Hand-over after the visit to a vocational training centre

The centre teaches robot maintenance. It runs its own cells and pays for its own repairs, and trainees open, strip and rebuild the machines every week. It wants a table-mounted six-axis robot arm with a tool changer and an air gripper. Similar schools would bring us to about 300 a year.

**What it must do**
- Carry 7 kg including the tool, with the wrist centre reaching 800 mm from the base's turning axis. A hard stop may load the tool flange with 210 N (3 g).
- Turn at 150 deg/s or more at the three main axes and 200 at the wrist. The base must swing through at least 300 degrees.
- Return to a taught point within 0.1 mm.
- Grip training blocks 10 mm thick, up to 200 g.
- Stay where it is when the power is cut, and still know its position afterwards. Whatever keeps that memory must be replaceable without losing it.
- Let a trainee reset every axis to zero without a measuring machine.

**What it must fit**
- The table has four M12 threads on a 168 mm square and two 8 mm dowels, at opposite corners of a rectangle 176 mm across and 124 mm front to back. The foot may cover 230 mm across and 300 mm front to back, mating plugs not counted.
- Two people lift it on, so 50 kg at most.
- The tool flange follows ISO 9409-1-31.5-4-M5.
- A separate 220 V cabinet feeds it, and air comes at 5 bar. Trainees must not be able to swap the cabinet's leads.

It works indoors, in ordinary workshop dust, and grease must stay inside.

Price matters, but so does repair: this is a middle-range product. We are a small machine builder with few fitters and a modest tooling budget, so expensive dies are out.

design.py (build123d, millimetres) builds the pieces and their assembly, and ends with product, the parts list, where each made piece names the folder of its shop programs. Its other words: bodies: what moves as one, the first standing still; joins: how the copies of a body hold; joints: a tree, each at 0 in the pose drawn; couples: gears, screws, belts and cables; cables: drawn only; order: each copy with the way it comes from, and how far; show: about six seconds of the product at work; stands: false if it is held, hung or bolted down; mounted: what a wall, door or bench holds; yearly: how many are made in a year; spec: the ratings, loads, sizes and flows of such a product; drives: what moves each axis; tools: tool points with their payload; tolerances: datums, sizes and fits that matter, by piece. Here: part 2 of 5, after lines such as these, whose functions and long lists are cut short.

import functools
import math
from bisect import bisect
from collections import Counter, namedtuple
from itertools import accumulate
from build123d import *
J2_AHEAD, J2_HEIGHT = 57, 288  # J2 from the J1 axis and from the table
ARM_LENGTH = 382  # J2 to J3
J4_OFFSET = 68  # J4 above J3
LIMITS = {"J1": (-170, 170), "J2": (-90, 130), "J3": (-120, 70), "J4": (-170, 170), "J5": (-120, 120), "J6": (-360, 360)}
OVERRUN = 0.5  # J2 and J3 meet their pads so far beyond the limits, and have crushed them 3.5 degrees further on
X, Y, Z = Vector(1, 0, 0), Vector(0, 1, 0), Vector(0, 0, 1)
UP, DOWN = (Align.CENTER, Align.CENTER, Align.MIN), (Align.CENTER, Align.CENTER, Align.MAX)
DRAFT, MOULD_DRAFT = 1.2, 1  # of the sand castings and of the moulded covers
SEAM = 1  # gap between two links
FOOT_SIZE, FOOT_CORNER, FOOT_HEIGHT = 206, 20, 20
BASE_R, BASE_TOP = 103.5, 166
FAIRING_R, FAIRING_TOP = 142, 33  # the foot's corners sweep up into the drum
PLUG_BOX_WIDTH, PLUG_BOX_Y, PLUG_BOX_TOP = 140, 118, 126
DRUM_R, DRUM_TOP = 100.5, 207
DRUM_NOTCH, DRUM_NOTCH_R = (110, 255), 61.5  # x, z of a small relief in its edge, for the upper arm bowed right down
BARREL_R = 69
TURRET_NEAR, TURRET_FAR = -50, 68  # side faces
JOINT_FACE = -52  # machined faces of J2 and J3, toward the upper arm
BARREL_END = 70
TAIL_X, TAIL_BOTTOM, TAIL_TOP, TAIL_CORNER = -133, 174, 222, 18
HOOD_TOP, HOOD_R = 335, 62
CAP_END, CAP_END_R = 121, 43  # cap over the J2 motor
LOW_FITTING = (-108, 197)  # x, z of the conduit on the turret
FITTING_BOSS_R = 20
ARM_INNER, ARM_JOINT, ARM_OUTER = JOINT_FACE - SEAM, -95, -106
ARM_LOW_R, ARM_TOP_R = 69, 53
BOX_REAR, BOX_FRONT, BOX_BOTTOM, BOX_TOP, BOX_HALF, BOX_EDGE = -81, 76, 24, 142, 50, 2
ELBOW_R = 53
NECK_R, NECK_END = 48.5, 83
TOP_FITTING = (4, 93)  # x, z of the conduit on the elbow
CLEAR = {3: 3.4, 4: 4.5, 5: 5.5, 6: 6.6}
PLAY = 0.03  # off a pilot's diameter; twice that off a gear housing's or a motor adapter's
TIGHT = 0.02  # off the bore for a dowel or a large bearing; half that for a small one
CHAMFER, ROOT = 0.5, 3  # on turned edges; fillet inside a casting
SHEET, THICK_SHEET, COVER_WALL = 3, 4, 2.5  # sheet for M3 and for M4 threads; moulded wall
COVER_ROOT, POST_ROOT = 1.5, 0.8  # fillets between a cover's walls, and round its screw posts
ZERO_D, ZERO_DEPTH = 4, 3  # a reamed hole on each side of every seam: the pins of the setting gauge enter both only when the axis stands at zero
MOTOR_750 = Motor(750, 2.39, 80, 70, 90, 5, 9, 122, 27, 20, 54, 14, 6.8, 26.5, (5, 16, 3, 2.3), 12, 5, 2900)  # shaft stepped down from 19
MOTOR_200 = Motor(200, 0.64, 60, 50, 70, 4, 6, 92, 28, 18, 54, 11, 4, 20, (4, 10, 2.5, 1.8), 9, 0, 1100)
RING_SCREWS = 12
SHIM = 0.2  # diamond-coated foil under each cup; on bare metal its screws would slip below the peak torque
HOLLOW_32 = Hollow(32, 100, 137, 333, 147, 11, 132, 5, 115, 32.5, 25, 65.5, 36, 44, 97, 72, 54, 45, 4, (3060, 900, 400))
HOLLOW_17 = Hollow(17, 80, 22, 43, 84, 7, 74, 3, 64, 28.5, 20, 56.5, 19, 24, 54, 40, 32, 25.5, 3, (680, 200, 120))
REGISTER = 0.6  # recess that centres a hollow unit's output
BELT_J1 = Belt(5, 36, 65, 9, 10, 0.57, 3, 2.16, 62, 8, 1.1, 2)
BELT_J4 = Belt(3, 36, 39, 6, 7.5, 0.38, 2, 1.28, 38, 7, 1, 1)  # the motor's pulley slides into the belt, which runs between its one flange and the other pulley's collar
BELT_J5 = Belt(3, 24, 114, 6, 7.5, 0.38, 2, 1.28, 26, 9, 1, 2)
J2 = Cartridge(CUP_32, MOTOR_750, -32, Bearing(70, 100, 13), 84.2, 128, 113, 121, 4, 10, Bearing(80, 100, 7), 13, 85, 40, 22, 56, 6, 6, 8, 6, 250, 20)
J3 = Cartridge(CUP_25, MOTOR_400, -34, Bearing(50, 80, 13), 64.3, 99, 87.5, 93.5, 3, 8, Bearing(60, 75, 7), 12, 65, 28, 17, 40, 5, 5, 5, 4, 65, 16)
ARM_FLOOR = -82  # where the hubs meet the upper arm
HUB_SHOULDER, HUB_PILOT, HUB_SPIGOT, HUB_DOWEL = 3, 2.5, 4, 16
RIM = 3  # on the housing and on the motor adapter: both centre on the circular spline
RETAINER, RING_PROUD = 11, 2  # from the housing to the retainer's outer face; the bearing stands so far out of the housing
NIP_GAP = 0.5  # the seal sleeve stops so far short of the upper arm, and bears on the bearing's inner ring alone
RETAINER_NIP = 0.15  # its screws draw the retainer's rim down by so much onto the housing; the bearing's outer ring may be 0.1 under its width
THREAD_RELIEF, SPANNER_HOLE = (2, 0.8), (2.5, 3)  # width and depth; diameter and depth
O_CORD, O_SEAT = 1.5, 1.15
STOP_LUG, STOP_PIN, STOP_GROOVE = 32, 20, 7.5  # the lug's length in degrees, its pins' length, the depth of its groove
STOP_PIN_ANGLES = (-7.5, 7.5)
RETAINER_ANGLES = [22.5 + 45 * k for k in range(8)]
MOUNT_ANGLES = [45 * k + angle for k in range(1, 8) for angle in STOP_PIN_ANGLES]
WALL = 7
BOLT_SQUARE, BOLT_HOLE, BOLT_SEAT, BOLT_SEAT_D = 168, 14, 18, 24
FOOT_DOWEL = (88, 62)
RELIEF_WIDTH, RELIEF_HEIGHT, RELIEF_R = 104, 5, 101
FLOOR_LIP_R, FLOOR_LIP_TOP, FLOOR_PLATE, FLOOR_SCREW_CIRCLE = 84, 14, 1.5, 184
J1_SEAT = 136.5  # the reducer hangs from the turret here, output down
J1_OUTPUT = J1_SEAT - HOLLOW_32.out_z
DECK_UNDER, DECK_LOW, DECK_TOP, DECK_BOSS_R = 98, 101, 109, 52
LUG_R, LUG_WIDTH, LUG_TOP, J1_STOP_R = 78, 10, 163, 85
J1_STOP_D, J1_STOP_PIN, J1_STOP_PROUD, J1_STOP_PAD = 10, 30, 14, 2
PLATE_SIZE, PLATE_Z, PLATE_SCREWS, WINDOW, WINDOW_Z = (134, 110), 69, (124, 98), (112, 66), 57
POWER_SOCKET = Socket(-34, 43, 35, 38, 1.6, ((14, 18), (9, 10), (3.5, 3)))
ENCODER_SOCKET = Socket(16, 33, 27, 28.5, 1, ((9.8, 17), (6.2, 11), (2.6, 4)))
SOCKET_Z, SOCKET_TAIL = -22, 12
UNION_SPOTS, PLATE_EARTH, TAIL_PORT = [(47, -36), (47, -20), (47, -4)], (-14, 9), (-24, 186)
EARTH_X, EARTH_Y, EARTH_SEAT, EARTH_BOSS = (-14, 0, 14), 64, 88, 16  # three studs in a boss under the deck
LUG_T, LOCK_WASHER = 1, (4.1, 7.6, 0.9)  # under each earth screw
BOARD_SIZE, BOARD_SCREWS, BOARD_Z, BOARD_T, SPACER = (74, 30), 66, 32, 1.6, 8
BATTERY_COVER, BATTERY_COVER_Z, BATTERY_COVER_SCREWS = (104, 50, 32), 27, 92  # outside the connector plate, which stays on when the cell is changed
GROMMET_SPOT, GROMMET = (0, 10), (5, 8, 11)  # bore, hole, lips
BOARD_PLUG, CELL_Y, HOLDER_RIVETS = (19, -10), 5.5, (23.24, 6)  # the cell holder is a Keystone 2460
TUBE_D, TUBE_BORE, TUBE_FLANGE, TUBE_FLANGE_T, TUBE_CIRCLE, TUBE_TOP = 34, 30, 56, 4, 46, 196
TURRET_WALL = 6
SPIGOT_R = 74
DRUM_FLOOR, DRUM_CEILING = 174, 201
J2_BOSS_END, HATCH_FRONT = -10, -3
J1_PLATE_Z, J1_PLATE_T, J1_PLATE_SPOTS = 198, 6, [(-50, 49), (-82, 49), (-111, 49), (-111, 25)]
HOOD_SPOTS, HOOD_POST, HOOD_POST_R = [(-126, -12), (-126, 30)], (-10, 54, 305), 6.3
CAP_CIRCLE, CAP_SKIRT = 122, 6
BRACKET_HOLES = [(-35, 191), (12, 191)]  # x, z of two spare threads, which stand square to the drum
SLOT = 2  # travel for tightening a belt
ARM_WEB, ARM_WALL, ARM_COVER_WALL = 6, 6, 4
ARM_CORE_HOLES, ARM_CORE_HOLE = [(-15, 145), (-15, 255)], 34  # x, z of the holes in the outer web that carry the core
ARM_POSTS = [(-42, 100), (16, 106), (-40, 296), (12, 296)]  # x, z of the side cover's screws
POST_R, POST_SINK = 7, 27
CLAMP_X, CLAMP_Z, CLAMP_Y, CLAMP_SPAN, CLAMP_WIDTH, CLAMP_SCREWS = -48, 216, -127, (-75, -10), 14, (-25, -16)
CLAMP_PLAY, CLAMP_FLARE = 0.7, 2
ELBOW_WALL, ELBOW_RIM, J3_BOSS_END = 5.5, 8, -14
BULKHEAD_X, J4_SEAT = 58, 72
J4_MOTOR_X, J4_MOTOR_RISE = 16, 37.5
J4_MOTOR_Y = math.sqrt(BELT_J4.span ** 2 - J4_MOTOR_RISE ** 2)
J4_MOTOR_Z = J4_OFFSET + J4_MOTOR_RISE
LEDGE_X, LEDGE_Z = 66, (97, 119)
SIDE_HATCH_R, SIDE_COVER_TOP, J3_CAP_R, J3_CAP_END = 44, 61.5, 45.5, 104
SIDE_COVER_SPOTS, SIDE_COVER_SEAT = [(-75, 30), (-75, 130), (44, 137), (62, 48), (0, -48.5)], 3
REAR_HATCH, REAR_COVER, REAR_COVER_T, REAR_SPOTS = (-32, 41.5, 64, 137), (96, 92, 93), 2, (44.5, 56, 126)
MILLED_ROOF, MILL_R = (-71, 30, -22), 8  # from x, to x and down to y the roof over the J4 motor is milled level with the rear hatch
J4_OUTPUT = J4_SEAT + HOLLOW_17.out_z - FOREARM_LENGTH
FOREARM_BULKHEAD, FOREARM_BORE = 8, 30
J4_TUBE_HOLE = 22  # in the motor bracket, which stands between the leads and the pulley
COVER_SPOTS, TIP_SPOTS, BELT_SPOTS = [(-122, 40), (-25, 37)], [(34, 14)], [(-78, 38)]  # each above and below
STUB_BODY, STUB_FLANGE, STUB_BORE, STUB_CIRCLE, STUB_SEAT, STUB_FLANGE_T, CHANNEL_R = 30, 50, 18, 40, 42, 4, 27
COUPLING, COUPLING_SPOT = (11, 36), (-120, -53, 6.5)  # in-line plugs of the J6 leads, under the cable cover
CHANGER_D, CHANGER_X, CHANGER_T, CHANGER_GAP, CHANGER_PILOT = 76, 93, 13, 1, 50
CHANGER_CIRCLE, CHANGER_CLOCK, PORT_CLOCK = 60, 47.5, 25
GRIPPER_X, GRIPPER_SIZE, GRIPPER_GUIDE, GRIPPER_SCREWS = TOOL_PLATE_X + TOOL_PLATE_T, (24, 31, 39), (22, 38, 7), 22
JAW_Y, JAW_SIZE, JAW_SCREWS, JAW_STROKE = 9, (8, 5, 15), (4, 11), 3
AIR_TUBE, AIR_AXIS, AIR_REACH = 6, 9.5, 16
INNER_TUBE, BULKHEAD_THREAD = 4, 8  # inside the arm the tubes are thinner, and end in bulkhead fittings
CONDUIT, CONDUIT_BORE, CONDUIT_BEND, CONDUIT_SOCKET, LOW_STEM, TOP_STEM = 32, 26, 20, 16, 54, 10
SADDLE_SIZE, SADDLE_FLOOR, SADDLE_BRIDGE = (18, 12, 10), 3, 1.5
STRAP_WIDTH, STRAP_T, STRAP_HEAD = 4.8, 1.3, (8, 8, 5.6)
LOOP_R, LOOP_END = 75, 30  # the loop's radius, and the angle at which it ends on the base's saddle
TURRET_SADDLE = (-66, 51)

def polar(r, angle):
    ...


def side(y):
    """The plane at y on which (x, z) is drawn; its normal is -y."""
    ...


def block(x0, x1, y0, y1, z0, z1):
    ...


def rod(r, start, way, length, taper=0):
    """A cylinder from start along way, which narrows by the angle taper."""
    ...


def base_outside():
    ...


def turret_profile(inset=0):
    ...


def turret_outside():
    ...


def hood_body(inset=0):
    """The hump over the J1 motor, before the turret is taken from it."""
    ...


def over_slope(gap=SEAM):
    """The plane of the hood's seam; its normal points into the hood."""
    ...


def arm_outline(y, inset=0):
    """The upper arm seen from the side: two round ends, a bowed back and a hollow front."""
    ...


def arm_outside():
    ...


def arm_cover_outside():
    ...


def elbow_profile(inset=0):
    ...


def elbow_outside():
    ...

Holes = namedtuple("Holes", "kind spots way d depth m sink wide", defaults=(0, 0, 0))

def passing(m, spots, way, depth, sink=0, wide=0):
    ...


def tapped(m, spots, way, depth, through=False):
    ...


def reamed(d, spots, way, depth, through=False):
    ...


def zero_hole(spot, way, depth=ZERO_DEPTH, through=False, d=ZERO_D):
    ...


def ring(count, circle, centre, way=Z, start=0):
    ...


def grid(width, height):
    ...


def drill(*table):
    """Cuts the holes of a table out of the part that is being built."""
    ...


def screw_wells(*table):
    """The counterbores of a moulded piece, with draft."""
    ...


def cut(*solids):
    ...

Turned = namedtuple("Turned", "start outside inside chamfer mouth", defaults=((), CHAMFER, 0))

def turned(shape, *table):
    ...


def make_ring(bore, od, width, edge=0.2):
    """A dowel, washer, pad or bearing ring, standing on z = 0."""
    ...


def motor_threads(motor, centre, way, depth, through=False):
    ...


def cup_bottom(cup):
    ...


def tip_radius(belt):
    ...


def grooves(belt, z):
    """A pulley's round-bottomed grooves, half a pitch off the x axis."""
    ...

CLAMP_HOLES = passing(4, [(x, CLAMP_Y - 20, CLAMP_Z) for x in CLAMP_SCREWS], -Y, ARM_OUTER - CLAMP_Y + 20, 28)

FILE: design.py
def make_conduit_clamp():
    """A guide with a bell mouth at each end: as J2 bows, the conduit slides through it and draws on the loop above."""
    r, half = CONDUIT / 2 + CLAMP_PLAY, CLAMP_WIDTH / 2
    with BuildPart() as clamp:
        with BuildSketch(Plane.XY.offset(CLAMP_Z)):
            with Locations((sum(CLAMP_SPAN) / 2, (ARM_OUTER + CLAMP_Y - 20) / 2)):
                RectangleRounded(CLAMP_SPAN[1] - CLAMP_SPAN[0], ARM_OUTER - CLAMP_Y + 20, 3)
            with Locations((CLAMP_X - CONDUIT / 2, CLAMP_Y)):  # notch for the air tube
                SlotCenterToCenter(AIR_TUBE + 1, AIR_TUBE + 2, mode=Mode.SUBTRACT)
        extrude(amount=half, both=True)
        with BuildSketch(Plane((CLAMP_X, CLAMP_Y, CLAMP_Z), x_dir=Y, z_dir=X)):
            with BuildLine():
                Polyline((r + CLAMP_FLARE, -half), (0, -half), (0, half), (r + CLAMP_FLARE, half))
                ThreePointArc((r + CLAMP_FLARE, half), (r, 0), (r + CLAMP_FLARE, -half))
            make_face()
        revolve(axis=Axis((CLAMP_X, CLAMP_Y, CLAMP_Z), Z), mode=Mode.SUBTRACT)
        drill(CLAMP_HOLES)
    return clamp.part


@functools.cache
def make_air_elbow(tube=AIR_TUBE):
    with BuildPart() as elbow:
        with BuildSketch():
            RegularPolygon(4, 6, major_radius=False)
        extrude(amount=3.5)
        add([rod(2.5, (0, 0, 0), -Z, 4), rod(4.6, (0, 0, 3.5), Z, 11.5), rod(4.4, (0, 0, AIR_AXIS), X, AIR_REACH - 2), rod(5, (AIR_REACH, 0, AIR_AXIS), -X, 2)])
        cut(rod(1.25, (0, 0, -4), Z, AIR_AXIS + 4), rod(1.25, (-1, 0, AIR_AXIS), X, AIR_REACH), rod(tube / 2, (AIR_REACH, 0, AIR_AXIS), -X, 9))
    return elbow.part


@functools.cache
def make_air_stud():
    with BuildPart() as stud:
        with BuildSketch():
            RegularPolygon(5, 6, major_radius=False)
        extrude(amount=6)
        add([rod(2.5, (0, 0, 0), -Z, 4), rod(4.4, (0, 0, 6), Z, AIR_REACH - 8), rod(5, (0, 0, AIR_REACH), -Z, 2)])
        cut(rod(1.25, (0, 0, -4), Z, AIR_REACH), rod(AIR_TUBE / 2, (0, 0, AIR_REACH), -Z, 9))
    return stud.part


@functools.cache
def make_bulkhead(fitting, tube=INNER_TUBE):
    """A stud or an elbow on an M10 x 1 body, which takes the inner tube."""
    with BuildPart() as body:
        with BuildSketch():
            RegularPolygon(6, 6, major_radius=False)
        extrude(amount=3)
        add(rod(5, (0, 0, 0), -Z, BULKHEAD_THREAD))
        cut(rod(1.25, (0, 0, 3), -Z, 4), rod(tube / 2, (0, 0, -1), -Z, BULKHEAD_THREAD))
        add(fitting() & block(-20, 20, -20, 20, 3, 20))
    return body.part


@functools.cache
def make_air_union(tube=INNER_TUBE):
    with BuildPart() as union:
        with BuildSketch():
            RegularPolygon(6, 6, major_radius=False)
        extrude(amount=4)
        add([rod(5, (0, 0, -13), Z, 13), rod(4.5, (0, 0, 4), Z, 8)])
        Hole(tube / 2)
    return union.part


def make_lead_bush():
    return turned(Turned(BEARING_Y - 1, [(STUB_BORE + 0.7, BEARING_Y), (STUB_BORE - 0.1, STUB_SEAT + STUB_FLANGE_T), (STUB_BORE + 4, STUB_SEAT + STUB_FLANGE_T + 1)], [(STUB_BORE - 2, STUB_SEAT + STUB_FLANGE_T + 1)], 0.3))


def make_harness_tie():
    with BuildPart() as tie:
        add([make_ring(14.8, 17, 3.6), block(8, 12.5, -3, 3, -1.2, 4.8)])
    return tie.part


SADDLE_HOLE = passing(4, [(0, 0, SADDLE_SIZE[2])], Z, SADDLE_SIZE[2], SADDLE_SIZE[2] - SADDLE_FLOOR)


def make_harness_saddle():
    """The leads lie on it along x; the tie passes under its two bridges, over the screw's head."""
    with BuildPart() as saddle:
        Box(*SADDLE_SIZE, align=UP)
        fillet(saddle.edges().filter_by(Axis.Y).group_by(Axis.Z)[-1], 3)
        with Locations((0, 0, SADDLE_SIZE[2] - SADDLE_BRIDGE)):
            Box(STRAP_WIDTH + 1, SADDLE_SIZE[1], STRAP_T + 1, align=DOWN, mode=Mode.SUBTRACT)
        drill(SADDLE_HOLE)
    return saddle.part


def make_saddle_tie(width, height):
    """Drawn tight round the leads and the bridges, in the saddle's coordinates."""
    _, span, top = SADDLE_SIZE
    with BuildPart() as tie:
        with BuildSketch(Plane.YZ) as loop:
            with Locations((0, top + height / 2)):
                SlotOverall(height, width, rotation=90)
            with Locations((0, top - SADDLE_BRIDGE)):
                Rectangle(span, height / 2, align=(Align.CENTER, Align.MIN))
            inside = loop.sketch_local
            offset(amount=STRAP_T)
            add(inside, mode=Mode.SUBTRACT)
        extrude(amount=STRAP_WIDTH / 2, both=True)
        with Locations((0, 0, top + height + STRAP_T / 2)):
            Box(*STRAP_HEAD, align=UP)
    return tie.part


def make_coupling():
    """A keyed plug and socket, mated, with the nut that locks them."""
    d, length = COUPLING
    return turned(Turned(0, [(d - 3, 5), (d - 1.5, length / 2 - 4), (d, length / 2 + 4), (d - 1.5, length - 5), (d - 3, length)]))


def make_signal_socket():
    """A feed-through, with a plug on each side of the wall."""
    return turned(Turned(-17, [(8, -11), (10, 0), (13, 4), (8, 11)]))


def make_signal_plug():
    """Its knurled nut screws onto the socket."""
    return turned(Turned(5, [(11.5, 15), (10, 24)], [(8, 11), (0, 24)], 0.8))


def make_plug_boot():
    with BuildPart() as boot:
        Cone(4.8, 3.6, 17, align=UP)
        fillet(boot.edges().sort_by(Axis.Z)[-1], 1.5)
    return boot.part


def socket_holes(size):
    return passing(3, [(x, y, SHEET) for x, y in grid(size.screws, size.screws)], Z, SHEET)


def make_base_socket(size):
    r = size.shell / 2
    with BuildPart() as socket:
        with BuildSketch():
            RectangleRounded(size.flange, size.flange, 3)
        extrude(amount=SHEET)
        add(rod(r, (0, 0, -SOCKET_TAIL), Z, SOCKET_TAIL + 18))
        cut(rod(r - 2, (0, 0, 18), -Z, 12))
        with Locations((0, 0, 6)):
            for circle, count in size.contacts:
                with PolarLocations(circle, count):
                    Cylinder(size.pin / 2, 8, align=UP)
        add(block(r - 3.2, r - 1, -1, 1, 6, 17))  # key
        drill(socket_holes(size))
    return socket.part


def make_grommet():
    bore, hole, lips = GROMMET
    return turned(Turned(-1.5, [(lips, 0), (hole, THICK_SHEET), (lips, THICK_SHEET + 1.5)], [(bore, THICK_SHEET + 1.5)]))


SPACER_THREAD = tapped(3, [(0, 0, SPACER)], Z, 6, True)


def make_spacer():
    with BuildPart() as spacer:
        with BuildSketch():
            RegularPolygon(2.75, 6, major_radius=False)
        extrude(amount=SPACER)
        Cylinder(1.5, THICK_SHEET, align=DOWN)
        drill(SPACER_THREAD)
    return spacer.part


def make_earth_lug():
    with BuildPart() as lug:
        Cylinder(4, LUG_T, align=UP)
        add([block(-2, 2, 0, 9, 0, LUG_T), rod(2, (0, 7.5, 0), Z, 9)])
        Hole(CLEAR[4] / 2)
    return lug.part


def changer_ports():
    ways = [Vector(*polar(1, PORT_CLOCK + 45 * k)) for k in range(8)]
    return [tapped(5, [way * (CHANGER_D / 2) + Z * (CHANGER_T / 2)], way, 6, True) for way in ways]


CHANGER_HOLES = passing(4, ring(4, CHANGER_CIRCLE, (0, 0, CHANGER_T), Z, CHANGER_CLOCK), Z, CHANGER_T, 5)
CHANGER_THREADS = tapped(4, ring(4, CHANGER_CIRCLE, (0, 0, CHANGER_T), Z, CHANGER_CLOCK), Z, 9, True)


def make_changer_master():
    """The robot's half, with the nose that holds the piston and the locking balls."""
    top = CHANGER_T + CHANGER_GAP
    shape = Turned(0, [(CHANGER_D, CHANGER_T), (46, top), (30, top + 9)], [(CHANGER_PILOT, 2.2), (0, top + 9)])
    with BuildPart() as half:
        add(turned(shape, CHANGER_HOLES, *changer_ports()))
        with Locations((0, 0, top + 5)):
            with PolarLocations(15.7 - 2.5, 6):
                Sphere(2.5, rotation=(0, 0, 180))
    return half.part


def make_changer_tool():
    return turned(Turned(0, [(CHANGER_D, CHANGER_T)], [(30 + PLAY, 3.3), (32, 7), (30 + PLAY, 9.5), (20, CHANGER_T - 2.2), (CHANGER_PILOT, CHANGER_T)]), CHANGER_THREADS, *changer_ports())


GRIPPER_THREADS = tapped(4, [(0, way * GRIPPER_SCREWS / 2, 0) for way in (-1, 1)], -Z, 8, True)
GRIPPER_PORTS = tapped(5, [(GRIPPER_SIZE[0] / 2, y, z) for y, z in ((-7, 20), (7, 31))], X, 5, True)
JAW_THREADS = tapped(3, [(0, JAW_Y, 1 + z) for z in JAW_SCREWS], Y, JAW_SIZE[1], True)


def make_gripper_body():
    deep, wide, long = GRIPPER_SIZE
    with BuildPart() as body:
        Box(deep, wide, long, align=UP)
        chamfer(body.edges().filter_by(Axis.Z), 1)
        with Locations((0, -wide / 2, long / 2), (0, wide / 2, long / 2)):  # grooves for the jaw switches
            with GridLocations(12, 0, 2, 1):
                Box(3, 4, long, mode=Mode.SUBTRACT)
        with Locations((0, 0, long)):
            Box(*GRIPPER_GUIDE, align=UP)
        top = long + GRIPPER_GUIDE[2]
        cut(block(-6.05, 6.05, -JAW_Y - 4, JAW_Y + 4, top - 5.05, top - 1.95), block(-4.05, 4.05, -JAW_Y - 4, JAW_Y + 4, top - 2, top))
        drill(GRIPPER_THREADS, GRIPPER_PORTS)
    return body.part


def make_gripper_jaw():
    """z = 0 at the guide's face."""
    deep, thick, long = JAW_SIZE
    with BuildPart() as jaw:
        add([block(-6, 6, JAW_Y - thick, JAW_Y + 4, -5, -2), block((PLAY - deep) / 2, (deep - PLAY) / 2, JAW_Y - thick, JAW_Y, -2, long + 1)])
        drill(JAW_THREADS)
    return jaw.part


# ---------------------------------------------------------------- J2 and J3 cartridges
def bearing_z(joint):
    return cup_bottom(joint.cup) - HUB_SHOULDER - joint.bearing.width


def hub_face(joint):
    return ARM_FLOOR - joint.y


def housing_face(joint):
    return bearing_z(joint) + RING_PROUD


def retainer_face(joint):
    return housing_face(joint) - RETAINER


def motor_face(joint):
    return joint.cup.width + joint.adapter


def stop_r(joint):
    return (joint.flange + joint.seal.od) / 4


def stop_width(joint):
    return (joint.flange - joint.seal.od) / 2


def flange_spots(joint, angles, z):
    """Midway between the bearing and the flange's edge."""
    return [(*polar((joint.flange + joint.bearing.od) / 4, angle - joint.stop_angle), z) for angle in angles]


def mount_spots(joint, z):
    return [(*polar(joint.mount_circle / 2, angle - joint.stop_angle), z) for angle in MOUNT_ANGLES]


def mount_threads(joint, centre, depth):
    """In the casting that takes the cartridge."""
    return tapped(joint.mount_m, [Vector(centre) + Vector(x, JOINT_FACE, -y) for x, y, _ in mount_spots(joint, 0)], -Y, depth)


def gear_housing(joint):
    low, seat, m = housing_face(joint), JOINT_FACE - joint.y, joint.mount_m
    shape = Turned(low, [(joint.flange, seat), (joint.body - 2 * PLAY, RIM)], [(joint.bearing.od, bearing_z(joint) + joint.bearing.width), (round(joint.rollers + 3), 0), (joint.cup.od, RIM)])
    return (shape, passing(m, mount_spots(joint, low), -Z, seat - low), tapped(joint.cup.m, ring(RING_SCREWS, joint.cup.circle, (0, 0, 0)), Z, 2.4 * joint.cup.m),
            tapped(m, flange_spots(joint, RETAINER_ANGLES, low), -Z, 11), reamed(joint.stop_d - TIGHT, flange_spots(joint, STOP_PIN_ANGLES, low), -Z, STOP_PIN / 2))


def retainer(joint):
    """Its own screws draw it onto the roller bearing's split ring until its rim lands on the housing; the mounting screws pass through its scallops.
    It carries the lip seal and the stop lug, which is left from a turned ring and pinned to the housing."""
    low, top, m = retainer_face(joint), housing_face(joint) - RETAINER_NIP, joint.mount_m
    shape = Turned(hub_face(joint) - STOP_GROOVE + 0.5, [(joint.flange - 2, low), (joint.flange, top)],
                   [(joint.seal.od + 2, low), (joint.seal.od, low + joint.seal.width), (round(joint.rollers + 3), bearing_z(joint)), (joint.bearing.od, top)])
    return (shape, passing(m, flange_spots(joint, RETAINER_ANGLES, low), -Z, top - low, m + 0.5), Holes("drill", mount_spots(joint, low), -Z, joint.scallop, top - low),
            reamed(joint.stop_d + TIGHT, flange_spots(joint, STOP_PIN_ANGLES, top), Z, STOP_PIN / 2))


def stop_lug(joint, z):
    """The sector in which the retainer's ring is left standing."""
    inner, outer, ends = joint.seal.od / 2 - 1, joint.flange / 2 + 4, [way * STOP_LUG / 2 - joint.stop_angle for way in (-1, 1)]
    with BuildSketch(Plane.XY.offset(z)) as sector:
        Polygon(polar(inner, ends[0]), polar(outer, ends[0]), polar(outer, ends[1]), polar(inner, ends[1]), align=None)
    return sector.sketch


def output_hub(joint):
    cup, face, top = joint.cup, hub_face(joint), cup_bottom(joint.cup) - SHIM
    shape = Turned(face - HUB_SPIGOT, [(joint.spigot - PLAY, face), (joint.bearing.bore, bearing_z(joint) + joint.bearing.width), (joint.bearing.bore + 8, top), (cup.bore - PLAY, top + HUB_PILOT)],
                   [(joint.hub_bore, top + HUB_PILOT)])
    return (shape, tapped(cup.boss_m, ring(cup.boss_n, cup.boss_circle, (0, 0, top)), Z, 2 * cup.boss_m + 0.5),
            tapped(joint.out_m, ring(8, joint.out_circle, (0, 0, face), -Z, 22.5), -Z, 13.5), reamed(joint.dowel - TIGHT, [(joint.out_circle / 2, 0, face)], -Z, 8))


def relief_start(joint):
    """The hub's thread ends here, in a relief that reaches under the bearing's edge."""
    return bearing_z(joint) + NIP_GAP - THREAD_RELIEF[0]


def seal_sleeve(joint):
    """A lock ring: a pin spanner screws it onto the hub, against the bearing's inner ring. The lip seal runs on its hardened and ground rim."""
    low, top, (d, depth) = hub_face(joint) + NIP_GAP, bearing_z(joint), SPANNER_HOLE
    return (Turned(low, [(joint.seal.bore, top)], [(joint.bearing.bore, top)], 0.7, 0.3),
            Holes("drill", ring(4, (joint.bearing.bore + joint.seal.bore) / 2, (0, 0, low), -Z), -Z, d, depth))


def motor_adapter(joint):
    cup, top = joint.cup, motor_face(joint)
    sink = cup.m + 0.5
    shape = Turned(cup.width - RIM, [(joint.body - 0.2, top - sink), (cup.od - 2.5, top)],
                   [(cup.od, cup.width), (joint.o_ring + 2 * O_CORD + 0.2, cup.width + O_SEAT), (joint.motor.pilot, top)])
    return (shape, passing(cup.m, ring(RING_SCREWS, cup.circle, (0, 0, top)), Z, joint.adapter, sink, cup.m + 6),
            motor_threads(joint.motor, (0, 0, top), Z, 1.7 * joint.motor.m + 0.3))


def make_gear_housing(joint):
    return turned(*gear_housing(joint))


def make_retainer(joint):
    shape, *holes = retainer(joint)
    with BuildPart() as part:
        add(turned(shape))
        with BuildSketch(Plane.XY.offset(retainer_face(joint))):
            Circle(joint.flange)
            add(stop_lug(joint, 0), mode=Mode.SUBTRACT)
        extrude(amount=shape.start - retainer_face(joint), mode=Mode.SUBTRACT)
        drill(*holes)
    return part.part


def make_output_hub(joint):
    width, depth = THREAD_RELIEF
    with BuildPart() as hub:
        add(turned(*output_hub(joint)))
        with BuildSketch(Plane.XY.offset(relief_start(joint))):
            Circle(joint.bearing.bore / 2 + 1)
            Circle(joint.bearing.bore / 2 - depth, mode=Mode.SUBTRACT)
        extrude(amount=width, mode=Mode.SUBTRACT)
    return hub.part


def make_seal_sleeve(joint):
    return turned(*seal_sleeve(joint))


def make_motor_adapter(joint):
    return turned(*motor_adapter(joint))


# ---------------------------------------------------------------- pulleys on the hollow reducers
def input_pulley(unit, belt, collar):
    """z = 0 on the reducer's input end; the teeth stand on a collar that centres on it."""
    top = collar + belt.face
    shape = Turned(-3, [(unit.in_d + 6, collar), (2 * tip_radius(belt), top)], [(unit.in_d, 0), (unit.bore, top)], 0.3)
    return shape, passing(unit.in_m, ring(6, unit.in_circle, (0, 0, top)), Z, top)


J1_PULLEY, J4_PULLEY = input_pulley(HOLLOW_32, BELT_J1, 2), input_pulley(HOLLOW_17, BELT_J4, 1)


def toothed(belt, shape, *table):
    with BuildPart() as pulley:
        add(turned(shape, *table))
        extrude(grooves(belt, shape.outside[-1][1]), amount=-belt.face, mode=Mode.SUBTRACT)
    return pulley.part


def make_j1_pulley():
    return toothed(BELT_J1, *J1_PULLEY)


def make_j4_pulley():
    return toothed(BELT_J4, *J4_PULLEY)


# ---------------------------------------------------------------- base
PLUG_FACE = PLUG_BOX_Y - 4
BASE_BOLTS = Holes("drill", [(x, y, FAIRING_TOP) for x, y in grid(BOLT_SQUARE, BOLT_SQUARE)], Z, BOLT_HOLE, FAIRING_TOP, 12, FAIRING_TOP - BOLT_SEAT, BOLT_SEAT_D)
BASE_DOWELS = reamed(8, [(way * FOOT_DOWEL[0], -way * FOOT_DOWEL[1], 0) for way in (-1, 1)], -Z, 10)
BASE_OUTPUT_HOLES = passing(5, ring(RING_SCREWS, HOLLOW_32.out_circle, (0, 0, DECK_UNDER), -Z), -Z, J1_OUTPUT - DECK_UNDER)
BASE_TUBE_THREADS = tapped(3, ring(3, TUBE_CIRCLE, (0, 0, DECK_UNDER), -Z), -Z, 7)
BASE_FLOOR_THREADS = tapped(3, ring(4, FLOOR_SCREW_CIRCLE, (0, 0, RELIEF_HEIGHT), -Z, 45), -Z, 6)
BASE_PLATE_THREADS = tapped(4, [(x, PLUG_FACE, PLATE_Z + z) for x, z in grid(*PLATE_SCREWS)], Y, 8.5)
BASE_EARTH_THREADS = tapped(4, [(x, EARTH_Y, EARTH_SEAT) for x in EARTH_X], -Z, 9.5)
BASE_SADDLE_THREAD = tapped(4, [(*polar(LOOP_R, LOOP_END), DECK_LOW)], -Z, DECK_TOP - DECK_LOW, True)
BASE_ZERO_HOLE = zero_hole((-DRUM_R, 0, BASE_TOP - 6), -X)
SHAFT_RELIEF = (HOLLOW_32.shaft + 4, J1_OUTPUT - 2.5)  # diameter and floor, round the reducer's shaft end


def earth_boss():
    with BuildSketch(Plane.XY.offset(EARTH_SEAT)) as boss:
        with Locations((0, EARTH_Y)):
            SlotCenterToCenter(EARTH_X[-1] - EARTH_X[0], EARTH_BOSS)
    return boss.sketch


@functools.cache
def base_room():
    """Under the deck: wiring bay, plug box and window."""
    r = BASE_R - WALL - 1.5
    with BuildPart() as room:
        add(rod(r, (0, 0, FLOOR_LIP_TOP), Z, DECK_LOW - FLOOR_LIP_TOP, DRAFT))
        fillet(room.edges().filter_by(GeomType.CIRCLE), 4)
        add(rod(FLOOR_LIP_R, (0, 0, 0), Z, FLOOR_LIP_TOP + 1))
        with BuildSketch(side(PLUG_BOX_Y + 4)):
            with Locations((0, WINDOW_Z)):
                RectangleRounded(*WINDOW, 6)
        extrude(amount=50)
        cut(rod(DECK_BOSS_R - 6, (0, 0, DECK_LOW), -Z, DECK_LOW - DECK_UNDER))
        with BuildSketch(Plane.XY.offset(DECK_LOW)):  # ribs under the deck
            with PolarLocations((DECK_BOSS_R + r) / 2, 6):
                Rectangle(r - DECK_BOSS_R + 6, 6)
        extrude(amount=-12, mode=Mode.SUBTRACT)
        extrude(earth_boss(), amount=DECK_LOW - EARTH_SEAT, mode=Mode.SUBTRACT)
    return room.part


@functools.cache
def base_well():
    """Above the deck, where the J1 reducer turns; the stop lug stands at the rear."""
    with BuildPart() as well:
        add(rod(BASE_R - WALL - 2.5, (0, 0, BASE_TOP + 5), -Z, BASE_TOP + 5 - DECK_TOP, DRAFT))
        fillet(well.edges().sort_by(Axis.Z)[0], 4)
        cut(rod(DECK_BOSS_R, (0, 0, DECK_TOP), Z, J1_OUTPUT + REGISTER - DECK_TOP, 10))
        fillet([e for e in well.edges().filter_by(GeomType.CIRCLE) if abs(e.radius - DECK_BOSS_R) < 0.1], 2.5)
        with BuildSketch(Plane.XY.offset(DECK_TOP)):
            with Locations((0, LUG_R + 12)):
                Rectangle(LUG_WIDTH + 2, 24)
        extrude(amount=LUG_TOP - DECK_TOP, taper=DRAFT, mode=Mode.SUBTRACT)
    return well.part


def make_base():
    with BuildPart() as base:
        add(base_outside())
        cut(base_room(), base_well())
        with BuildSketch():
            Circle(RELIEF_R)
            Rectangle(RELIEF_WIDTH, 3 * FOOT_SIZE)
            Rectangle(3 * FOOT_SIZE, RELIEF_WIDTH)
        extrude(amount=RELIEF_HEIGHT, mode=Mode.SUBTRACT)
        cut(block(-PLUG_BOX_WIDTH, PLUG_BOX_WIDTH, PLUG_FACE, PLUG_BOX_Y + 1, 0, PLUG_BOX_TOP))
        cut(rod(HOLLOW_32.out_d / 2, (0, 0, J1_OUTPUT), Z, 2), rod(SHAFT_RELIEF[0] / 2, (0, 0, SHAFT_RELIEF[1]), Z, 5), rod(TUBE_D / 2, (0, 0, DECK_UNDER), Z, 20))
        drill(BASE_BOLTS, BASE_DOWELS, BASE_OUTPUT_HOLES, BASE_TUBE_THREADS, BASE_FLOOR_THREADS, BASE_PLATE_THREADS, BASE_EARTH_THREADS, BASE_SADDLE_THREAD, BASE_ZERO_HOLE)
    return base.part


FLOOR_HOLES = passing(3, ring(4, FLOOR_SCREW_CIRCLE, (0, 0, 0), -Z, 45), -Z, FLOOR_PLATE)
FLOOR_PLATE_R = RELIEF_R - 2


def make_floor_plate():
    with BuildPart() as plate:
        Cylinder(FLOOR_PLATE_R, FLOOR_PLATE, align=UP)
        drill(FLOOR_HOLES)
    return plate.part


# The connector plate lies on z = 0, outside up; its y is the robot's z
PLATE_HOLES = passing(4, [(x, y, THICK_SHEET) for x, y in grid(*PLATE_SCREWS)], Z, THICK_SHEET)
BASE_SOCKETS = (POWER_SOCKET, ENCODER_SOCKET)
PLATE_OPENINGS = [*(Holes("drill", [(size.x, SOCKET_Z, THICK_SHEET)], Z, size.shell + 0.5, THICK_SHEET) for size in BASE_SOCKETS),
                  Holes("drill", [(*GROMMET_SPOT, THICK_SHEET)], Z, GROMMET[1], THICK_SHEET)]
PLATE_SOCKET_THREADS = tapped(3, [(size.x + u, SOCKET_Z + v, THICK_SHEET) for size in BASE_SOCKETS for u, v in grid(size.screws, size.screws)], Z, THICK_SHEET, True)
PLATE_AIR_THREADS = tapped(10, [(x, y, THICK_SHEET) for x, y in UNION_SPOTS], Z, THICK_SHEET, True)
PLATE_BOARD_THREADS = tapped(3, [(way * BOARD_SCREWS / 2, BOARD_Z, THICK_SHEET) for way in (-1, 1)], Z, THICK_SHEET, True)
PLATE_COVER_THREADS = tapped(3, [(way * BATTERY_COVER_SCREWS / 2, BATTERY_COVER_Z, THICK_SHEET) for way in (-1, 1)], Z, THICK_SHEET, True)
PLATE_EARTH_THREAD = tapped(4, [(*PLATE_EARTH, THICK_SHEET)], Z, THICK_SHEET, True)
PLATE_THREADS = (PLATE_SOCKET_THREADS, PLATE_AIR_THREADS, PLATE_BOARD_THREADS, PLATE_COVER_THREADS, PLATE_EARTH_THREAD)


def connector_outline():
    with BuildSketch() as outline:
        RectangleRounded(*PLATE_SIZE, 5)
    return outline.sketch


def make_connector_plate():
    with BuildPart() as plate:
        extrude(connector_outline(), amount=THICK_SHEET)
        drill(PLATE_HOLES, *PLATE_OPENINGS, *PLATE_THREADS)
    return plate.part


BOARD_HOLES = Holes("drill", [(way * BOARD_SCREWS / 2, 0, BOARD_T) for way in (-1, 1)], Z, 3.2, BOARD_T, 3)


def make_battery_board():
    with BuildPart() as board:
        Box(*BOARD_SIZE, BOARD_T, align=UP)
        drill(BOARD_HOLES, Holes("drill", [(way * HOLDER_RIVETS[0], CELL_Y - way * HOLDER_RIVETS[1], BOARD_T) for way in (-1, 1)], Z, 2.6, BOARD_T))
    return board.part


BATTERY_COVER_HOLES = passing(3, [(way * BATTERY_COVER_SCREWS / 2, 0, BATTERY_COVER[2]) for way in (-1, 1)], Z, BATTERY_COVER[2], BATTERY_COVER[2] - COVER_WALL)


def battery_cover_body(inset=0):
    length, width, height = BATTERY_COVER
    with BuildPart() as cover:
        with BuildSketch():
            RectangleRounded(length - 2 * inset, width - 2 * inset, 6 - inset)
        extrude(amount=height - inset, taper=MOULD_DRAFT)
        fillet(cover.faces().sort_by(Axis.Z)[-1].edges(), 3.5 - inset)
    return cover.part


def battery_cover_posts():
    return [rod(4.5, (x, y, 0), Z, z, -MOULD_DRAFT) for x, y, z in BATTERY_COVER_HOLES.spots]


def make_battery_cover():
    return moulded_cover(battery_cover_body(), battery_cover_body(COVER_WALL), battery_cover_posts(), BATTERY_COVER_HOLES)


J1_TUBE = (Turned(-TUBE_FLANGE_T, [(TUBE_FLANGE, 0), (TUBE_D - 0.1, TUBE_TOP - DECK_UNDER)], [(TUBE_BORE, TUBE_TOP - DECK_UNDER)]),
           passing(3, ring(3, TUBE_CIRCLE, (0, 0, -TUBE_FLANGE_T), -Z), -Z, TUBE_FLANGE_T))


def make_j1_guard_tube():
    return turned(*J1_TUBE)


# ---------------------------------------------------------------- turret
J2_CENTRE = Vector(J2_AHEAD, 0, J2_HEIGHT)
J1_MOTOR_X, J1_MOTOR_Z = -BELT_J1.span, J1_PLATE_Z + J1_PLATE_T
TURRET_J1_THREADS = tapped(5, ring(RING_SCREWS, HOLLOW_32.circle, (0, 0, J1_SEAT), -Z), -Z, 11)
TURRET_STOP_HOLE = reamed(J1_STOP_D - TIGHT, [(J1_STOP_R, 0, BASE_TOP + SEAM)], -Z, J1_STOP_PIN - J1_STOP_PROUD)
TURRET_J2_THREADS = mount_threads(J2, J2_CENTRE, 13.5)
TURRET_CAP_THREADS = tapped(4, ring(4, CAP_CIRCLE, J2_CENTRE + Y * BARREL_END, Y, 45), Y, 8.5)
TURRET_PLATE_THREADS = tapped(5, [(x, y, J1_PLATE_Z) for x, y in J1_PLATE_SPOTS], Z, 11.5)
HOOD_SEATS = [(x, y, round(TAIL_TOP - (abs(y) - HOOD_POST_R) * math.tan(math.radians(DRAFT)), 2)) for x, y in HOOD_SPOTS]  # the tail falls away from its parting
TURRET_HOOD_THREADS = tapped(4, [*HOOD_SEATS, HOOD_POST], Z, 9.5)
TURRET_CONDUIT_THREAD = tapped(CONDUIT, [(LOW_FITTING[0], JOINT_FACE, LOW_FITTING[1])], -Y, 10, True)
BRACKET_WAYS = [Vector(x, -math.sqrt(DRUM_R ** 2 - x * x)) / DRUM_R for x, _ in BRACKET_HOLES]
TURRET_SPARE_THREADS = [tapped(4, [way * DRUM_R + Z * z], way, TURRET_WALL + 1, True) for way, (_, z) in zip(BRACKET_WAYS, BRACKET_HOLES)]
TURRET_AIR_THREAD = tapped(10, [(TAIL_X, *TAIL_PORT)], -X, TURRET_WALL + 1, True)
TURRET_ZERO_HOLES = [zero_hole((0, -DRUM_R, BASE_TOP + SEAM + 4), -Y), zero_hole((J2_AHEAD + BARREL_R - 0.5, JOINT_FACE + 10, J2_HEIGHT), X)]
TURRET_INSIDE = (TURRET_NEAR + TURRET_WALL, TURRET_FAR - TURRET_WALL)

@functools.cache
def turret_room():
    """Drum, motor bay and barrel as one room, open at the hatch and at the barrel's far end."""
    near, far = TURRET_INSIDE
    with BuildPart() as room:
        extrude(Pos(0, near, 0) * turret_profile(TURRET_WALL + 0.5), amount=far - near, dir=Y)
        with BuildSketch(side(near)):
            Polygon((TAIL_X + TURRET_WALL + 0.5, TAIL_TOP - 12), (HATCH_FRONT, TAIL_TOP - 12), (HATCH_FRONT, HOOD_TOP), (TAIL_X + TURRET_WALL + 0.5, TAIL_TOP + 10), align=None)
        extrude(amount=far - near, dir=Y)
        with BuildSketch(Plane.XY.offset(DRUM_FLOOR)):  # rounds the tail's corners
            with Locations((TAIL_X + TURRET_WALL + 1 + 150, (near + far) / 2)):
                RectangleRounded(300, far - near + 0.2, TAIL_CORNER - TURRET_WALL)
        extrude(amount=HOOD_TOP, mode=Mode.INTERSECT)
        drum = rod(DRUM_R - WALL, (0, 0, DRUM_FLOOR), Z, DRUM_CEILING - DRUM_FLOOR)
        add([drum.fillet(ROOT + 1, drum.edges().sort_by(Axis.Z)[-1:]), rod(BELT_J1.flange / 2 + 3, (J1_MOTOR_X, 0, DRUM_FLOOR), Z, 20),
             rod(BARREL_R - TURRET_WALL - 1.5, J2_CENTRE, Y, BARREL_END)])
        cut(rod(BARREL_R - 2, J2_CENTRE + Y * J2_BOSS_END, -Y, 50))
        cut(*[rod(6, spot, -Y, 16) for spot in TURRET_CAP_THREADS.spots])
        cut(*[rod(7.5, spot, -Z, J1_PLATE_Z - DRUM_FLOOR) for spot in TURRET_PLATE_THREADS.spots])
        cut(block(TAIL_X, HOOD_SPOTS[0][0] + 4.5, HOOD_SPOTS[0][1] - 6, far + 1, TAIL_TOP - 18, TAIL_TOP))  # a ledge for the hood's rear screws, fed from the far wall
        cut(rod(7, HOOD_POST, -Z, 16), block(HOOD_POST[0] - 5, HOOD_POST[0] + 5, HOOD_POST[1], far + 1, HOOD_POST[2] - 16, HOOD_POST[2]))
        cut(rod(11, TURRET_STOP_HOLE.spots[0], Z, 22), block(J1_STOP_R, DRUM_R, -9, 9, DRUM_FLOOR - 1, BASE_TOP + SEAM + 22))
        cut(rod(FITTING_BOSS_R - 0.5, TURRET_CONDUIT_THREAD.spots[0], Y, TURRET_CONDUIT_THREAD.depth))
        cut(rod(DRUM_NOTCH_R + TURRET_WALL, (DRUM_NOTCH[0], near, DRUM_NOTCH[1]), -Y, 30))
    return room.part


def make_turret():
    with BuildPart() as turret:
        add([turret_outside(), rod(SPIGOT_R, (0, 0, J1_SEAT), Z, BASE_TOP + SEAM - J1_SEAT)])
        cut(turret_room())
        cut(rod(HOLLOW_32.body / 2, (0, 0, J1_SEAT), Z, DRUM_FLOOR - J1_SEAT), rod(J2.body / 2, J2_CENTRE + Y * JOINT_FACE, Y, J2_BOSS_END - JOINT_FACE))
        drill(TURRET_J1_THREADS, TURRET_STOP_HOLE, TURRET_J2_THREADS, TURRET_CAP_THREADS, TURRET_PLATE_THREADS, TURRET_HOOD_THREADS,
              TURRET_CONDUIT_THREAD, *TURRET_SPARE_THREADS, TURRET_AIR_THREAD, *TURRET_ZERO_HOLES)
    return turret.part


HOOD_HOLES = [passing(4, [(x, y, HOOD_TOP)], Z, HOOD_TOP - z, HOOD_TOP - z - 4) for x, y, z in TURRET_HOOD_THREADS.spots]


def moulded_cover(outside, room, posts, *holes):
    """A shell whose screw posts reach from its wall to the casting."""
    with BuildPart() as cover:
        add(outside)
        cut(room - posts, *screw_wells(*holes))
        drill(*[h._replace(sink=0) for h in holes])
    return cover.part


def over_turret():
    return block(-300, 300, -200, 200, TAIL_TOP, 500).split(over_slope())


def hood_posts():
    return [rod(HOOD_POST_R, spot, Z, HOOD_TOP - spot[2], -MOULD_DRAFT) & hood_body(1) for spot in TURRET_HOOD_THREADS.spots]


def make_hood():
    return moulded_cover((hood_body() & over_turret()) + hood_posts(), hood_body(COVER_WALL), hood_posts(), *HOOD_HOLES)


CAP_HOLES = passing(4, ring(4, CAP_CIRCLE, (0, 0, 30), Z, 45), Z, 30, 25)


def cap_body(inset=0):
    r, top = BARREL_R - 2 - inset, CAP_END - BARREL_END - inset
    with BuildPart() as cap:
        with BuildSketch(Plane.XZ) as half:
            Polygon((0, 0), (r, 0), (r - 0.2, CAP_SKIRT), (CAP_END_R - inset, top), (0, top), align=None)
            fillet(half.vertices().group_by(Axis.Y)[-1].sort_by(Axis.X)[-1], 10 - inset)
        revolve(axis=Axis.Z)
    return cap.part


def cap_posts():
    return [rod(6, (x, y, 0), Z, z, -MOULD_DRAFT) for x, y, z in CAP_HOLES.spots]


def make_shoulder_cap():
    return moulded_cover(cap_body(), cap_body(COVER_WALL), cap_posts(), CAP_HOLES)


# The J1 motor plate lies on z = 0, with the motor on the origin
J1_PLATE_HOLES = passing(5, [(x - J1_MOTOR_X, y, J1_PLATE_T) for x, y in J1_PLATE_SPOTS], Z, J1_PLATE_T)
J1_PLATE_THREADS = motor_threads(MOTOR_750, (0, 0, J1_PLATE_T), Z, J1_PLATE_T, True)
J1_SADDLE_THREAD = tapped(4, [(TURRET_SADDLE[0] - J1_MOTOR_X, TURRET_SADDLE[1], J1_PLATE_T)], Z, J1_PLATE_T, True)


def j1_plate_outline():
    half = MOTOR_750.frame / 2 + 0.5
    with BuildSketch() as outline:
        Polygon((half, -half), (half, 57), (-54, 57), (-54, 17), (-half, 17), (-half, -half), align=None)
        fillet(outline.vertices(), 6)
        Circle(MOTOR_750.pilot / 2 + 0.1, mode=Mode.SUBTRACT)
        with Locations(*[spot[:2] for spot in J1_PLATE_HOLES.spots]):
            SlotCenterToCenter(SLOT, CLEAR[5] + 0.5, mode=Mode.SUBTRACT)
    return outline.sketch


def make_j1_motor_plate():
    with BuildPart() as plate:
        extrude(j1_plate_outline(), amount=J1_PLATE_T)
        drill(J1_PLATE_THREADS, J1_SADDLE_THREAD)
    return plate.part


# ---------------------------------------------------------------- upper arm
ARM_HUBS = ((J2, 0, "J2"), (J3, ARM_LENGTH, "J3"))
ARM_HUB_HOLES = [passing(joint.out_m, ring(8, joint.out_circle, (0, ARM_JOINT, z), -Y, 22.5), -Y, ARM_FLOOR - ARM_JOINT) for joint, z, _ in ARM_HUBS]
ARM_DOWELS = [reamed(joint.dowel + TIGHT, [(joint.out_circle / 2, ARM_FLOOR, z)], Y, ARM_FLOOR - ARM_JOINT, True) for joint, z, _ in ARM_HUBS]
ARM_COVER_HOLES = passing(4, [(x, ARM_INNER, z) for x, z in ARM_POSTS], Y, ARM_INNER - ARM_JOINT, POST_SINK)
COVER_THREADS = tapped(4, [(x, ARM_JOINT, z) for x, z in ARM_POSTS], Y, 6.5)
CLAMP_THREADS = tapped(4, [(x, ARM_OUTER, CLAMP_Z) for x in CLAMP_SCREWS], -Y, ARM_JOINT - ARM_OUTER, True)


def skirt_r(joint):
    return joint.flange / 2 + 0.5


ARM_ZERO_HOLES = [zero_hole((r, ARM_INNER - 8, z), X, r - skirt_r(joint) + 0.2, True) for (joint, z, _), r in zip(ARM_HUBS, (ARM_LOW_R, ARM_TOP_R))]


def pad_angles(joint, axis):
    """Where the two pads stand in the upper arm, from x toward z."""
    low, high = LIMITS[axis] if axis == "J2" else [-end for end in LIMITS[axis][::-1]]
    beyond = OVERRUN + STOP_LUG / 2 + math.degrees(math.asin(stop_width(joint) / 2 / stop_r(joint)))
    return joint.stop_angle + low - beyond, joint.stop_angle + high + beyond


def stop_track(joint, z, axis, y):
    """The arc in which the retainer's lug runs; its padded ends are the hard stops."""
    start, end = pad_angles(joint, axis)
    with BuildSketch(side(y)) as track:
        with BuildLine(mode=Mode.PRIVATE) as arc:
            CenterArc((0, z), stop_r(joint), start, end - start)
        SlotArc(arc.edge(), stop_width(joint))
    return track.sketch


@functools.cache
def arm_pocket():
    """Between the hubs the arm is a closed box, which makes it stiff in torsion."""
    floor, roof = ARM_INNER - ARM_WEB, ARM_JOINT + ARM_WEB
    with BuildPart() as pocket:
        add(Solid.make_loft([arm_outline(floor, ARM_WALL + 0.5), arm_outline(roof, ARM_WALL + 1)], ruled=True))
        fillet(pocket.faces().filter_by(Axis.Y).edges(), ROOT)
        cut(*[rod(skirt_r(joint) + ARM_WALL, (0, floor, z), -Y, floor - roof, DRAFT) for joint, z, _ in ARM_HUBS])
        cut(*[rod(POST_R + 1, (x, floor, z), -Y, floor - roof, DRAFT) for x, z in ARM_POSTS])
        with BuildSketch(side(floor)):  # blunts the horns between the bosses and the walls
            with Locations((0, 0), (0, ARM_LENGTH + ARM_LOW_R - ARM_TOP_R)):
                Rectangle(200, 2 * ARM_LOW_R - 12)
        extrude(amount=floor - roof, taper=DRAFT, mode=Mode.SUBTRACT)
        add([rod(ARM_CORE_HOLE / 2, (x, roof, z), -Y, 2 * ARM_WEB) for x, z in ARM_CORE_HOLES])
    return pocket.part


def make_upper_arm():
    with BuildPart() as arm:
        add(arm_outside())
        cut(arm_pocket())
        for joint, z, axis in ARM_HUBS:
            cut(rod(skirt_r(joint), (0, ARM_INNER, z), -Y, ARM_INNER - ARM_FLOOR), rod(joint.spigot / 2, (0, ARM_FLOOR, z), -Y, ARM_FLOOR - ARM_JOINT))
            extrude(stop_track(joint, z, axis, ARM_FLOOR), amount=STOP_GROOVE, mode=Mode.SUBTRACT)
        drill(*ARM_HUB_HOLES, *ARM_DOWELS, ARM_COVER_HOLES, *ARM_ZERO_HOLES)
    return arm.part


@functools.cache
def arm_cover_room():
    floor = ARM_OUTER + ARM_COVER_WALL
    with BuildPart() as room:
        add(Solid.make_loft([arm_outline(ARM_JOINT, ARM_WALL + 0.5), arm_outline(floor, ARM_WALL + 3.5)], ruled=True))
        fillet(room.faces().sort_by(Axis.Y)[0].edges(), ROOT)
        cut(*[rod(POST_R, spot, -Y, 9) for spot in COVER_THREADS.spots])
        with BuildSketch(side(ARM_JOINT)):
            with Locations((sum(CLAMP_SCREWS) / 2, CLAMP_Z)):
                SlotCenterToCenter(CLAMP_SCREWS[1] - CLAMP_SCREWS[0], 12)
        extrude(amount=9, mode=Mode.SUBTRACT)
    return room.part


def make_arm_cover():
    with BuildPart() as cover:
        add(arm_cover_outside())
        cut(arm_cover_room())
        drill(COVER_THREADS, CLAMP_THREADS)
    return cover.part


# ---------------------------------------------------------------- elbow
ELBOW_J3_THREADS = mount_threads(J3, (0, 0, 0), 8)
ELBOW_J4_THREADS = tapped(3, ring(RING_SCREWS, HOLLOW_17.circle, (J4_SEAT, 0, J4_OFFSET), X), X, 8)
ELBOW_LEDGE_THREADS = tapped(4, [(LEDGE_X, BOX_HALF, z) for z in LEDGE_Z], Y, 8.5)
ELBOW_SIDE_THREADS = tapped(3, [(x, BOX_HALF, z) for x, z in SIDE_COVER_SPOTS], Y, 5.8)
REAR_FACE = BOX_REAR + 1.5
ELBOW_REAR_THREADS = tapped(3, [(REAR_FACE, way * REAR_SPOTS[0], z) for way in (-1, 1) for z in REAR_SPOTS[1:]], -X, 5)
ELBOW_CONDUIT_THREAD = tapped(CONDUIT, [(TOP_FITTING[0], JOINT_FACE, TOP_FITTING[1])], -Y, -JOINT_FACE - BOX_HALF + ELBOW_WALL, True)
ELBOW_ZERO_HOLES = [zero_hole((ELBOW_R + 5, JOINT_FACE + 10, 0), X, ZERO_DEPTH + 3), zero_hole((NECK_END - 5, -NECK_R - 0.5, J4_OFFSET), -Y)]
NECK_BORE = HOLLOW_17.od + 1


def side_hatch():
    with BuildSketch(side(BOX_HALF)) as hatch:
        Polygon((BOX_REAR + 11, BOX_BOTTOM + 12), (BULKHEAD_X - 6, BOX_BOTTOM + 12), (BULKHEAD_X - 2, J4_OFFSET), (BULKHEAD_X - 2, BOX_TOP - 10), (BOX_REAR + 11, BOX_TOP - 10), align=None)
        fillet(hatch.vertices(), 5)
        Circle(SIDE_HATCH_R)
    return hatch.sketch


def rear_hatch(x=BOX_REAR, inset=0):
    """The J4 motor goes in through it, so its edges are milled."""
    y0, y1, z0, z1 = REAR_HATCH
    with BuildSketch(Plane.YZ.offset(x)) as hatch:
        with Locations(((y0 + y1) / 2, (z0 + z1) / 2)):
            RectangleRounded(y1 - y0 - 2 * inset, z1 - z0 - 2 * inset, MILL_R + 0.5 - inset)
    return hatch.sketch


def milled_roof():
    rear, front, floor = MILLED_ROOF
    with BuildSketch(side(floor)) as roof:
        with Locations(((rear + front) / 2, REAR_HATCH[3] - MILL_R)):
            SlotOverall(front - rear, 2 * MILL_R)
    return roof.sketch


@functools.cache
def elbow_room():
    near, far = ELBOW_WALL - BOX_HALF, BOX_HALF - ELBOW_RIM
    with BuildPart() as room:
        extrude(Pos(0, near, 0) * elbow_profile(ELBOW_WALL), amount=far - near, dir=Y)
        fillet(room.faces().sort_by(Axis.Y)[0].edges(), ROOT)
        cut(block(BULKHEAD_X, 99, -99, 99, -99, BOX_TOP - 26), block(BULKHEAD_X, 99, far - 6, 99, 0, 200), block(-99, BOX_REAR + 10, -99, 99, 0, 200))
        cut(rod(ELBOW_R - 2, (0, J3_BOSS_END, 0), -Y, 50))
        extrude(side_hatch(), amount=ELBOW_RIM + 1, dir=-Y)
    return room.part


def make_elbow():
    with BuildPart() as elbow:
        add(elbow_outside())
        cut(elbow_room(), block(BOX_REAR - 1, REAR_FACE, -99, 99, 0, 200))
        extrude(rear_hatch(), amount=MILLED_ROOF[0] + MILL_R - BOX_REAR, dir=X, mode=Mode.SUBTRACT)
        extrude(milled_roof(), amount=BOX_HALF - MILLED_ROOF[2], dir=Y, mode=Mode.SUBTRACT)
        cut(rod(J3.body / 2, (0, JOINT_FACE, 0), Y, J3_BOSS_END - JOINT_FACE))
        cut(rod(NECK_BORE / 2, (J4_SEAT, 0, J4_OFFSET), X, NECK_END - J4_SEAT), rod(HOLLOW_17.body / 2, (BULKHEAD_X, 0, J4_OFFSET), X, J4_SEAT - BULKHEAD_X))
        drill(ELBOW_J3_THREADS, ELBOW_J4_THREADS, ELBOW_LEDGE_THREADS, ELBOW_SIDE_THREADS, ELBOW_REAR_THREADS, ELBOW_CONDUIT_THREAD, *ELBOW_ZERO_HOLES)
    return elbow.part


SIDE_COVER_HOLES = passing(3, [(x, J3_CAP_END, z) for x, z in SIDE_COVER_SPOTS], Y, J3_CAP_END - BOX_HALF, J3_CAP_END - BOX_HALF - SIDE_COVER_SEAT)


def side_cover_body(inset=0):
    with BuildPart() as cover:
        extrude(Pos(0, BOX_HALF, 0) * elbow_profile(1.5 + inset), amount=SIDE_COVER_TOP - BOX_HALF - inset, dir=Y)
        draft([f for f in cover.faces() if abs(f.normal_at().Y) < 0.5], Plane((0, BOX_HALF, 0), z_dir=Y), MOULD_DRAFT)
        rim = cover.faces().sort_by(Axis.Y)[-1].edges()
        if inset:
            fillet(rim, BOX_EDGE)
        else:
            chamfer(rim, BOX_EDGE)
        add(rod(J3_CAP_R - inset, (0, BOX_HALF, 0), Y, J3_CAP_END - BOX_HALF - inset, MOULD_DRAFT))
        if not inset:
            fillet(cover.faces().filter_by(Axis.Y).sort_by(Axis.Y)[-2].inner_wires()[0].edges(), COVER_ROOT)
        fillet(cover.faces().sort_by(Axis.Y)[-1].edges(), 12 - inset)
        if not inset:
            with BuildSketch(side(BOX_HALF + SIDE_COVER_SEAT)):  # the top and bottom screw wells open through the rim
                with Locations(*[(x, z + math.copysign(4, z)) for x, z in SIDE_COVER_SPOTS[2::2]]):
                    Rectangle(5, 8)
            extrude(amount=SIDE_COVER_TOP - BOX_HALF, dir=Y, taper=-MOULD_DRAFT, mode=Mode.SUBTRACT)
    return cover.part


def side_cover_posts():
    return [rod(4.5, (x, BOX_HALF, z), Y, SIDE_COVER_TOP - BOX_HALF, -MOULD_DRAFT) for x, z in SIDE_COVER_SPOTS]


def make_elbow_side_cover():
    return moulded_cover(side_cover_body(), side_cover_body(COVER_WALL), side_cover_posts(), SIDE_COVER_HOLES)


# The rear cover lies on z = 0, outside up; its y is the elbow's z
REAR_COVER_HOLES = passing(3, [(y, z - REAR_COVER[2], REAR_COVER_T) for _, y, z in ELBOW_REAR_THREADS.spots], Z, REAR_COVER_T)


def rear_cover_outline():
    with BuildSketch() as outline:
        RectangleRounded(*REAR_COVER[:2], 4)
    return outline.sketch


def make_elbow_rear_cover():
    with BuildPart() as cover:
        extrude(rear_cover_outline(), amount=REAR_COVER_T)
        drill(REAR_COVER_HOLES)
    return cover.part


# The J4 motor bracket, in the elbow's coordinates
BRACKET_THREADS = motor_threads(MOTOR_200, (J4_MOTOR_X, J4_MOTOR_Y, J4_MOTOR_Z), -X, THICK_SHEET, True)
BRACKET_SCREWS = passing(4, [(LEDGE_X, BOX_HALF + THICK_SHEET, z) for z in LEDGE_Z], Y, THICK_SHEET)
BRACKET_Z, BRACKET_END, BRACKET_HALF = (LEDGE_Z[0] - 9, LEDGE_Z[1] + 9), LEDGE_X + 5.5, MOTOR_200.frame / 2


def bracket_face():
    """The motor's square, with an apron in front of the input pulley's screws."""
    with BuildSketch() as face:
        with Locations((J4_MOTOR_Y, J4_MOTOR_Z)):
            RectangleRounded(2 * BRACKET_HALF, 2 * BRACKET_HALF, 2)
        with Locations((0, J4_OFFSET)):
            Circle(BELT_J4.flange / 2)
        with Locations((0, J4_OFFSET + BELT_J4.flange / 4)):
            Rectangle(BELT_J4.flange, BELT_J4.flange / 2)
        with Locations((0, J4_OFFSET)):
            Circle(J4_TUBE_HOLE / 2, mode=Mode.SUBTRACT)
    return face.sketch


def make_j4_motor_bracket():
    with BuildPart() as bracket:
        with BuildSketch(Plane.XY.offset(BRACKET_Z[0])) as angle:
            Polygon((J4_MOTOR_X, J4_MOTOR_Y), (J4_MOTOR_X + THICK_SHEET, J4_MOTOR_Y), (J4_MOTOR_X + THICK_SHEET, BOX_HALF), (BRACKET_END, BOX_HALF), (BRACKET_END, BOX_HALF + THICK_SHEET),
                    (J4_MOTOR_X, BOX_HALF + THICK_SHEET), align=None)
            fillet(angle.vertices().sort_by_distance((J4_MOTOR_X + THICK_SHEET, BOX_HALF, 0))[0], THICK_SHEET)
            fillet(angle.vertices().sort_by_distance((J4_MOTOR_X, BOX_HALF + THICK_SHEET, 0))[0], 2 * THICK_SHEET)
        extrude(amount=BRACKET_Z[1] - BRACKET_Z[0])
        extrude(Plane.YZ.offset(J4_MOTOR_X) * bracket_face(), amount=THICK_SHEET, dir=X)
        cut(rod(MOTOR_200.pilot / 2 + 0.1, (J4_MOTOR_X, J4_MOTOR_Y, J4_MOTOR_Z), X, THICK_SHEET))
        with BuildSketch(side(BOX_HALF)):
            with Locations(*[(LEDGE_X, z) for z in LEDGE_Z]):
                SlotCenterToCenter(SLOT, CLEAR[4], rotation=90)
        extrude(amount=-THICK_SHEET, mode=Mode.SUBTRACT)
        drill(BRACKET_THREADS)
    return bracket.part


# ---------------------------------------------------------------- forearm
def both(spots):
    return [(x, way * z) for x, z in spots for way in (1, -1)]


BULKHEAD_IN = J4_OUTPUT + FOREARM_BULKHEAD
J5_MOTOR_X = -BELT_J5.span
NEAR_SPOTS, FAR_SPOTS = both(COVER_SPOTS + TIP_SPOTS), both(COVER_SPOTS + BELT_SPOTS)
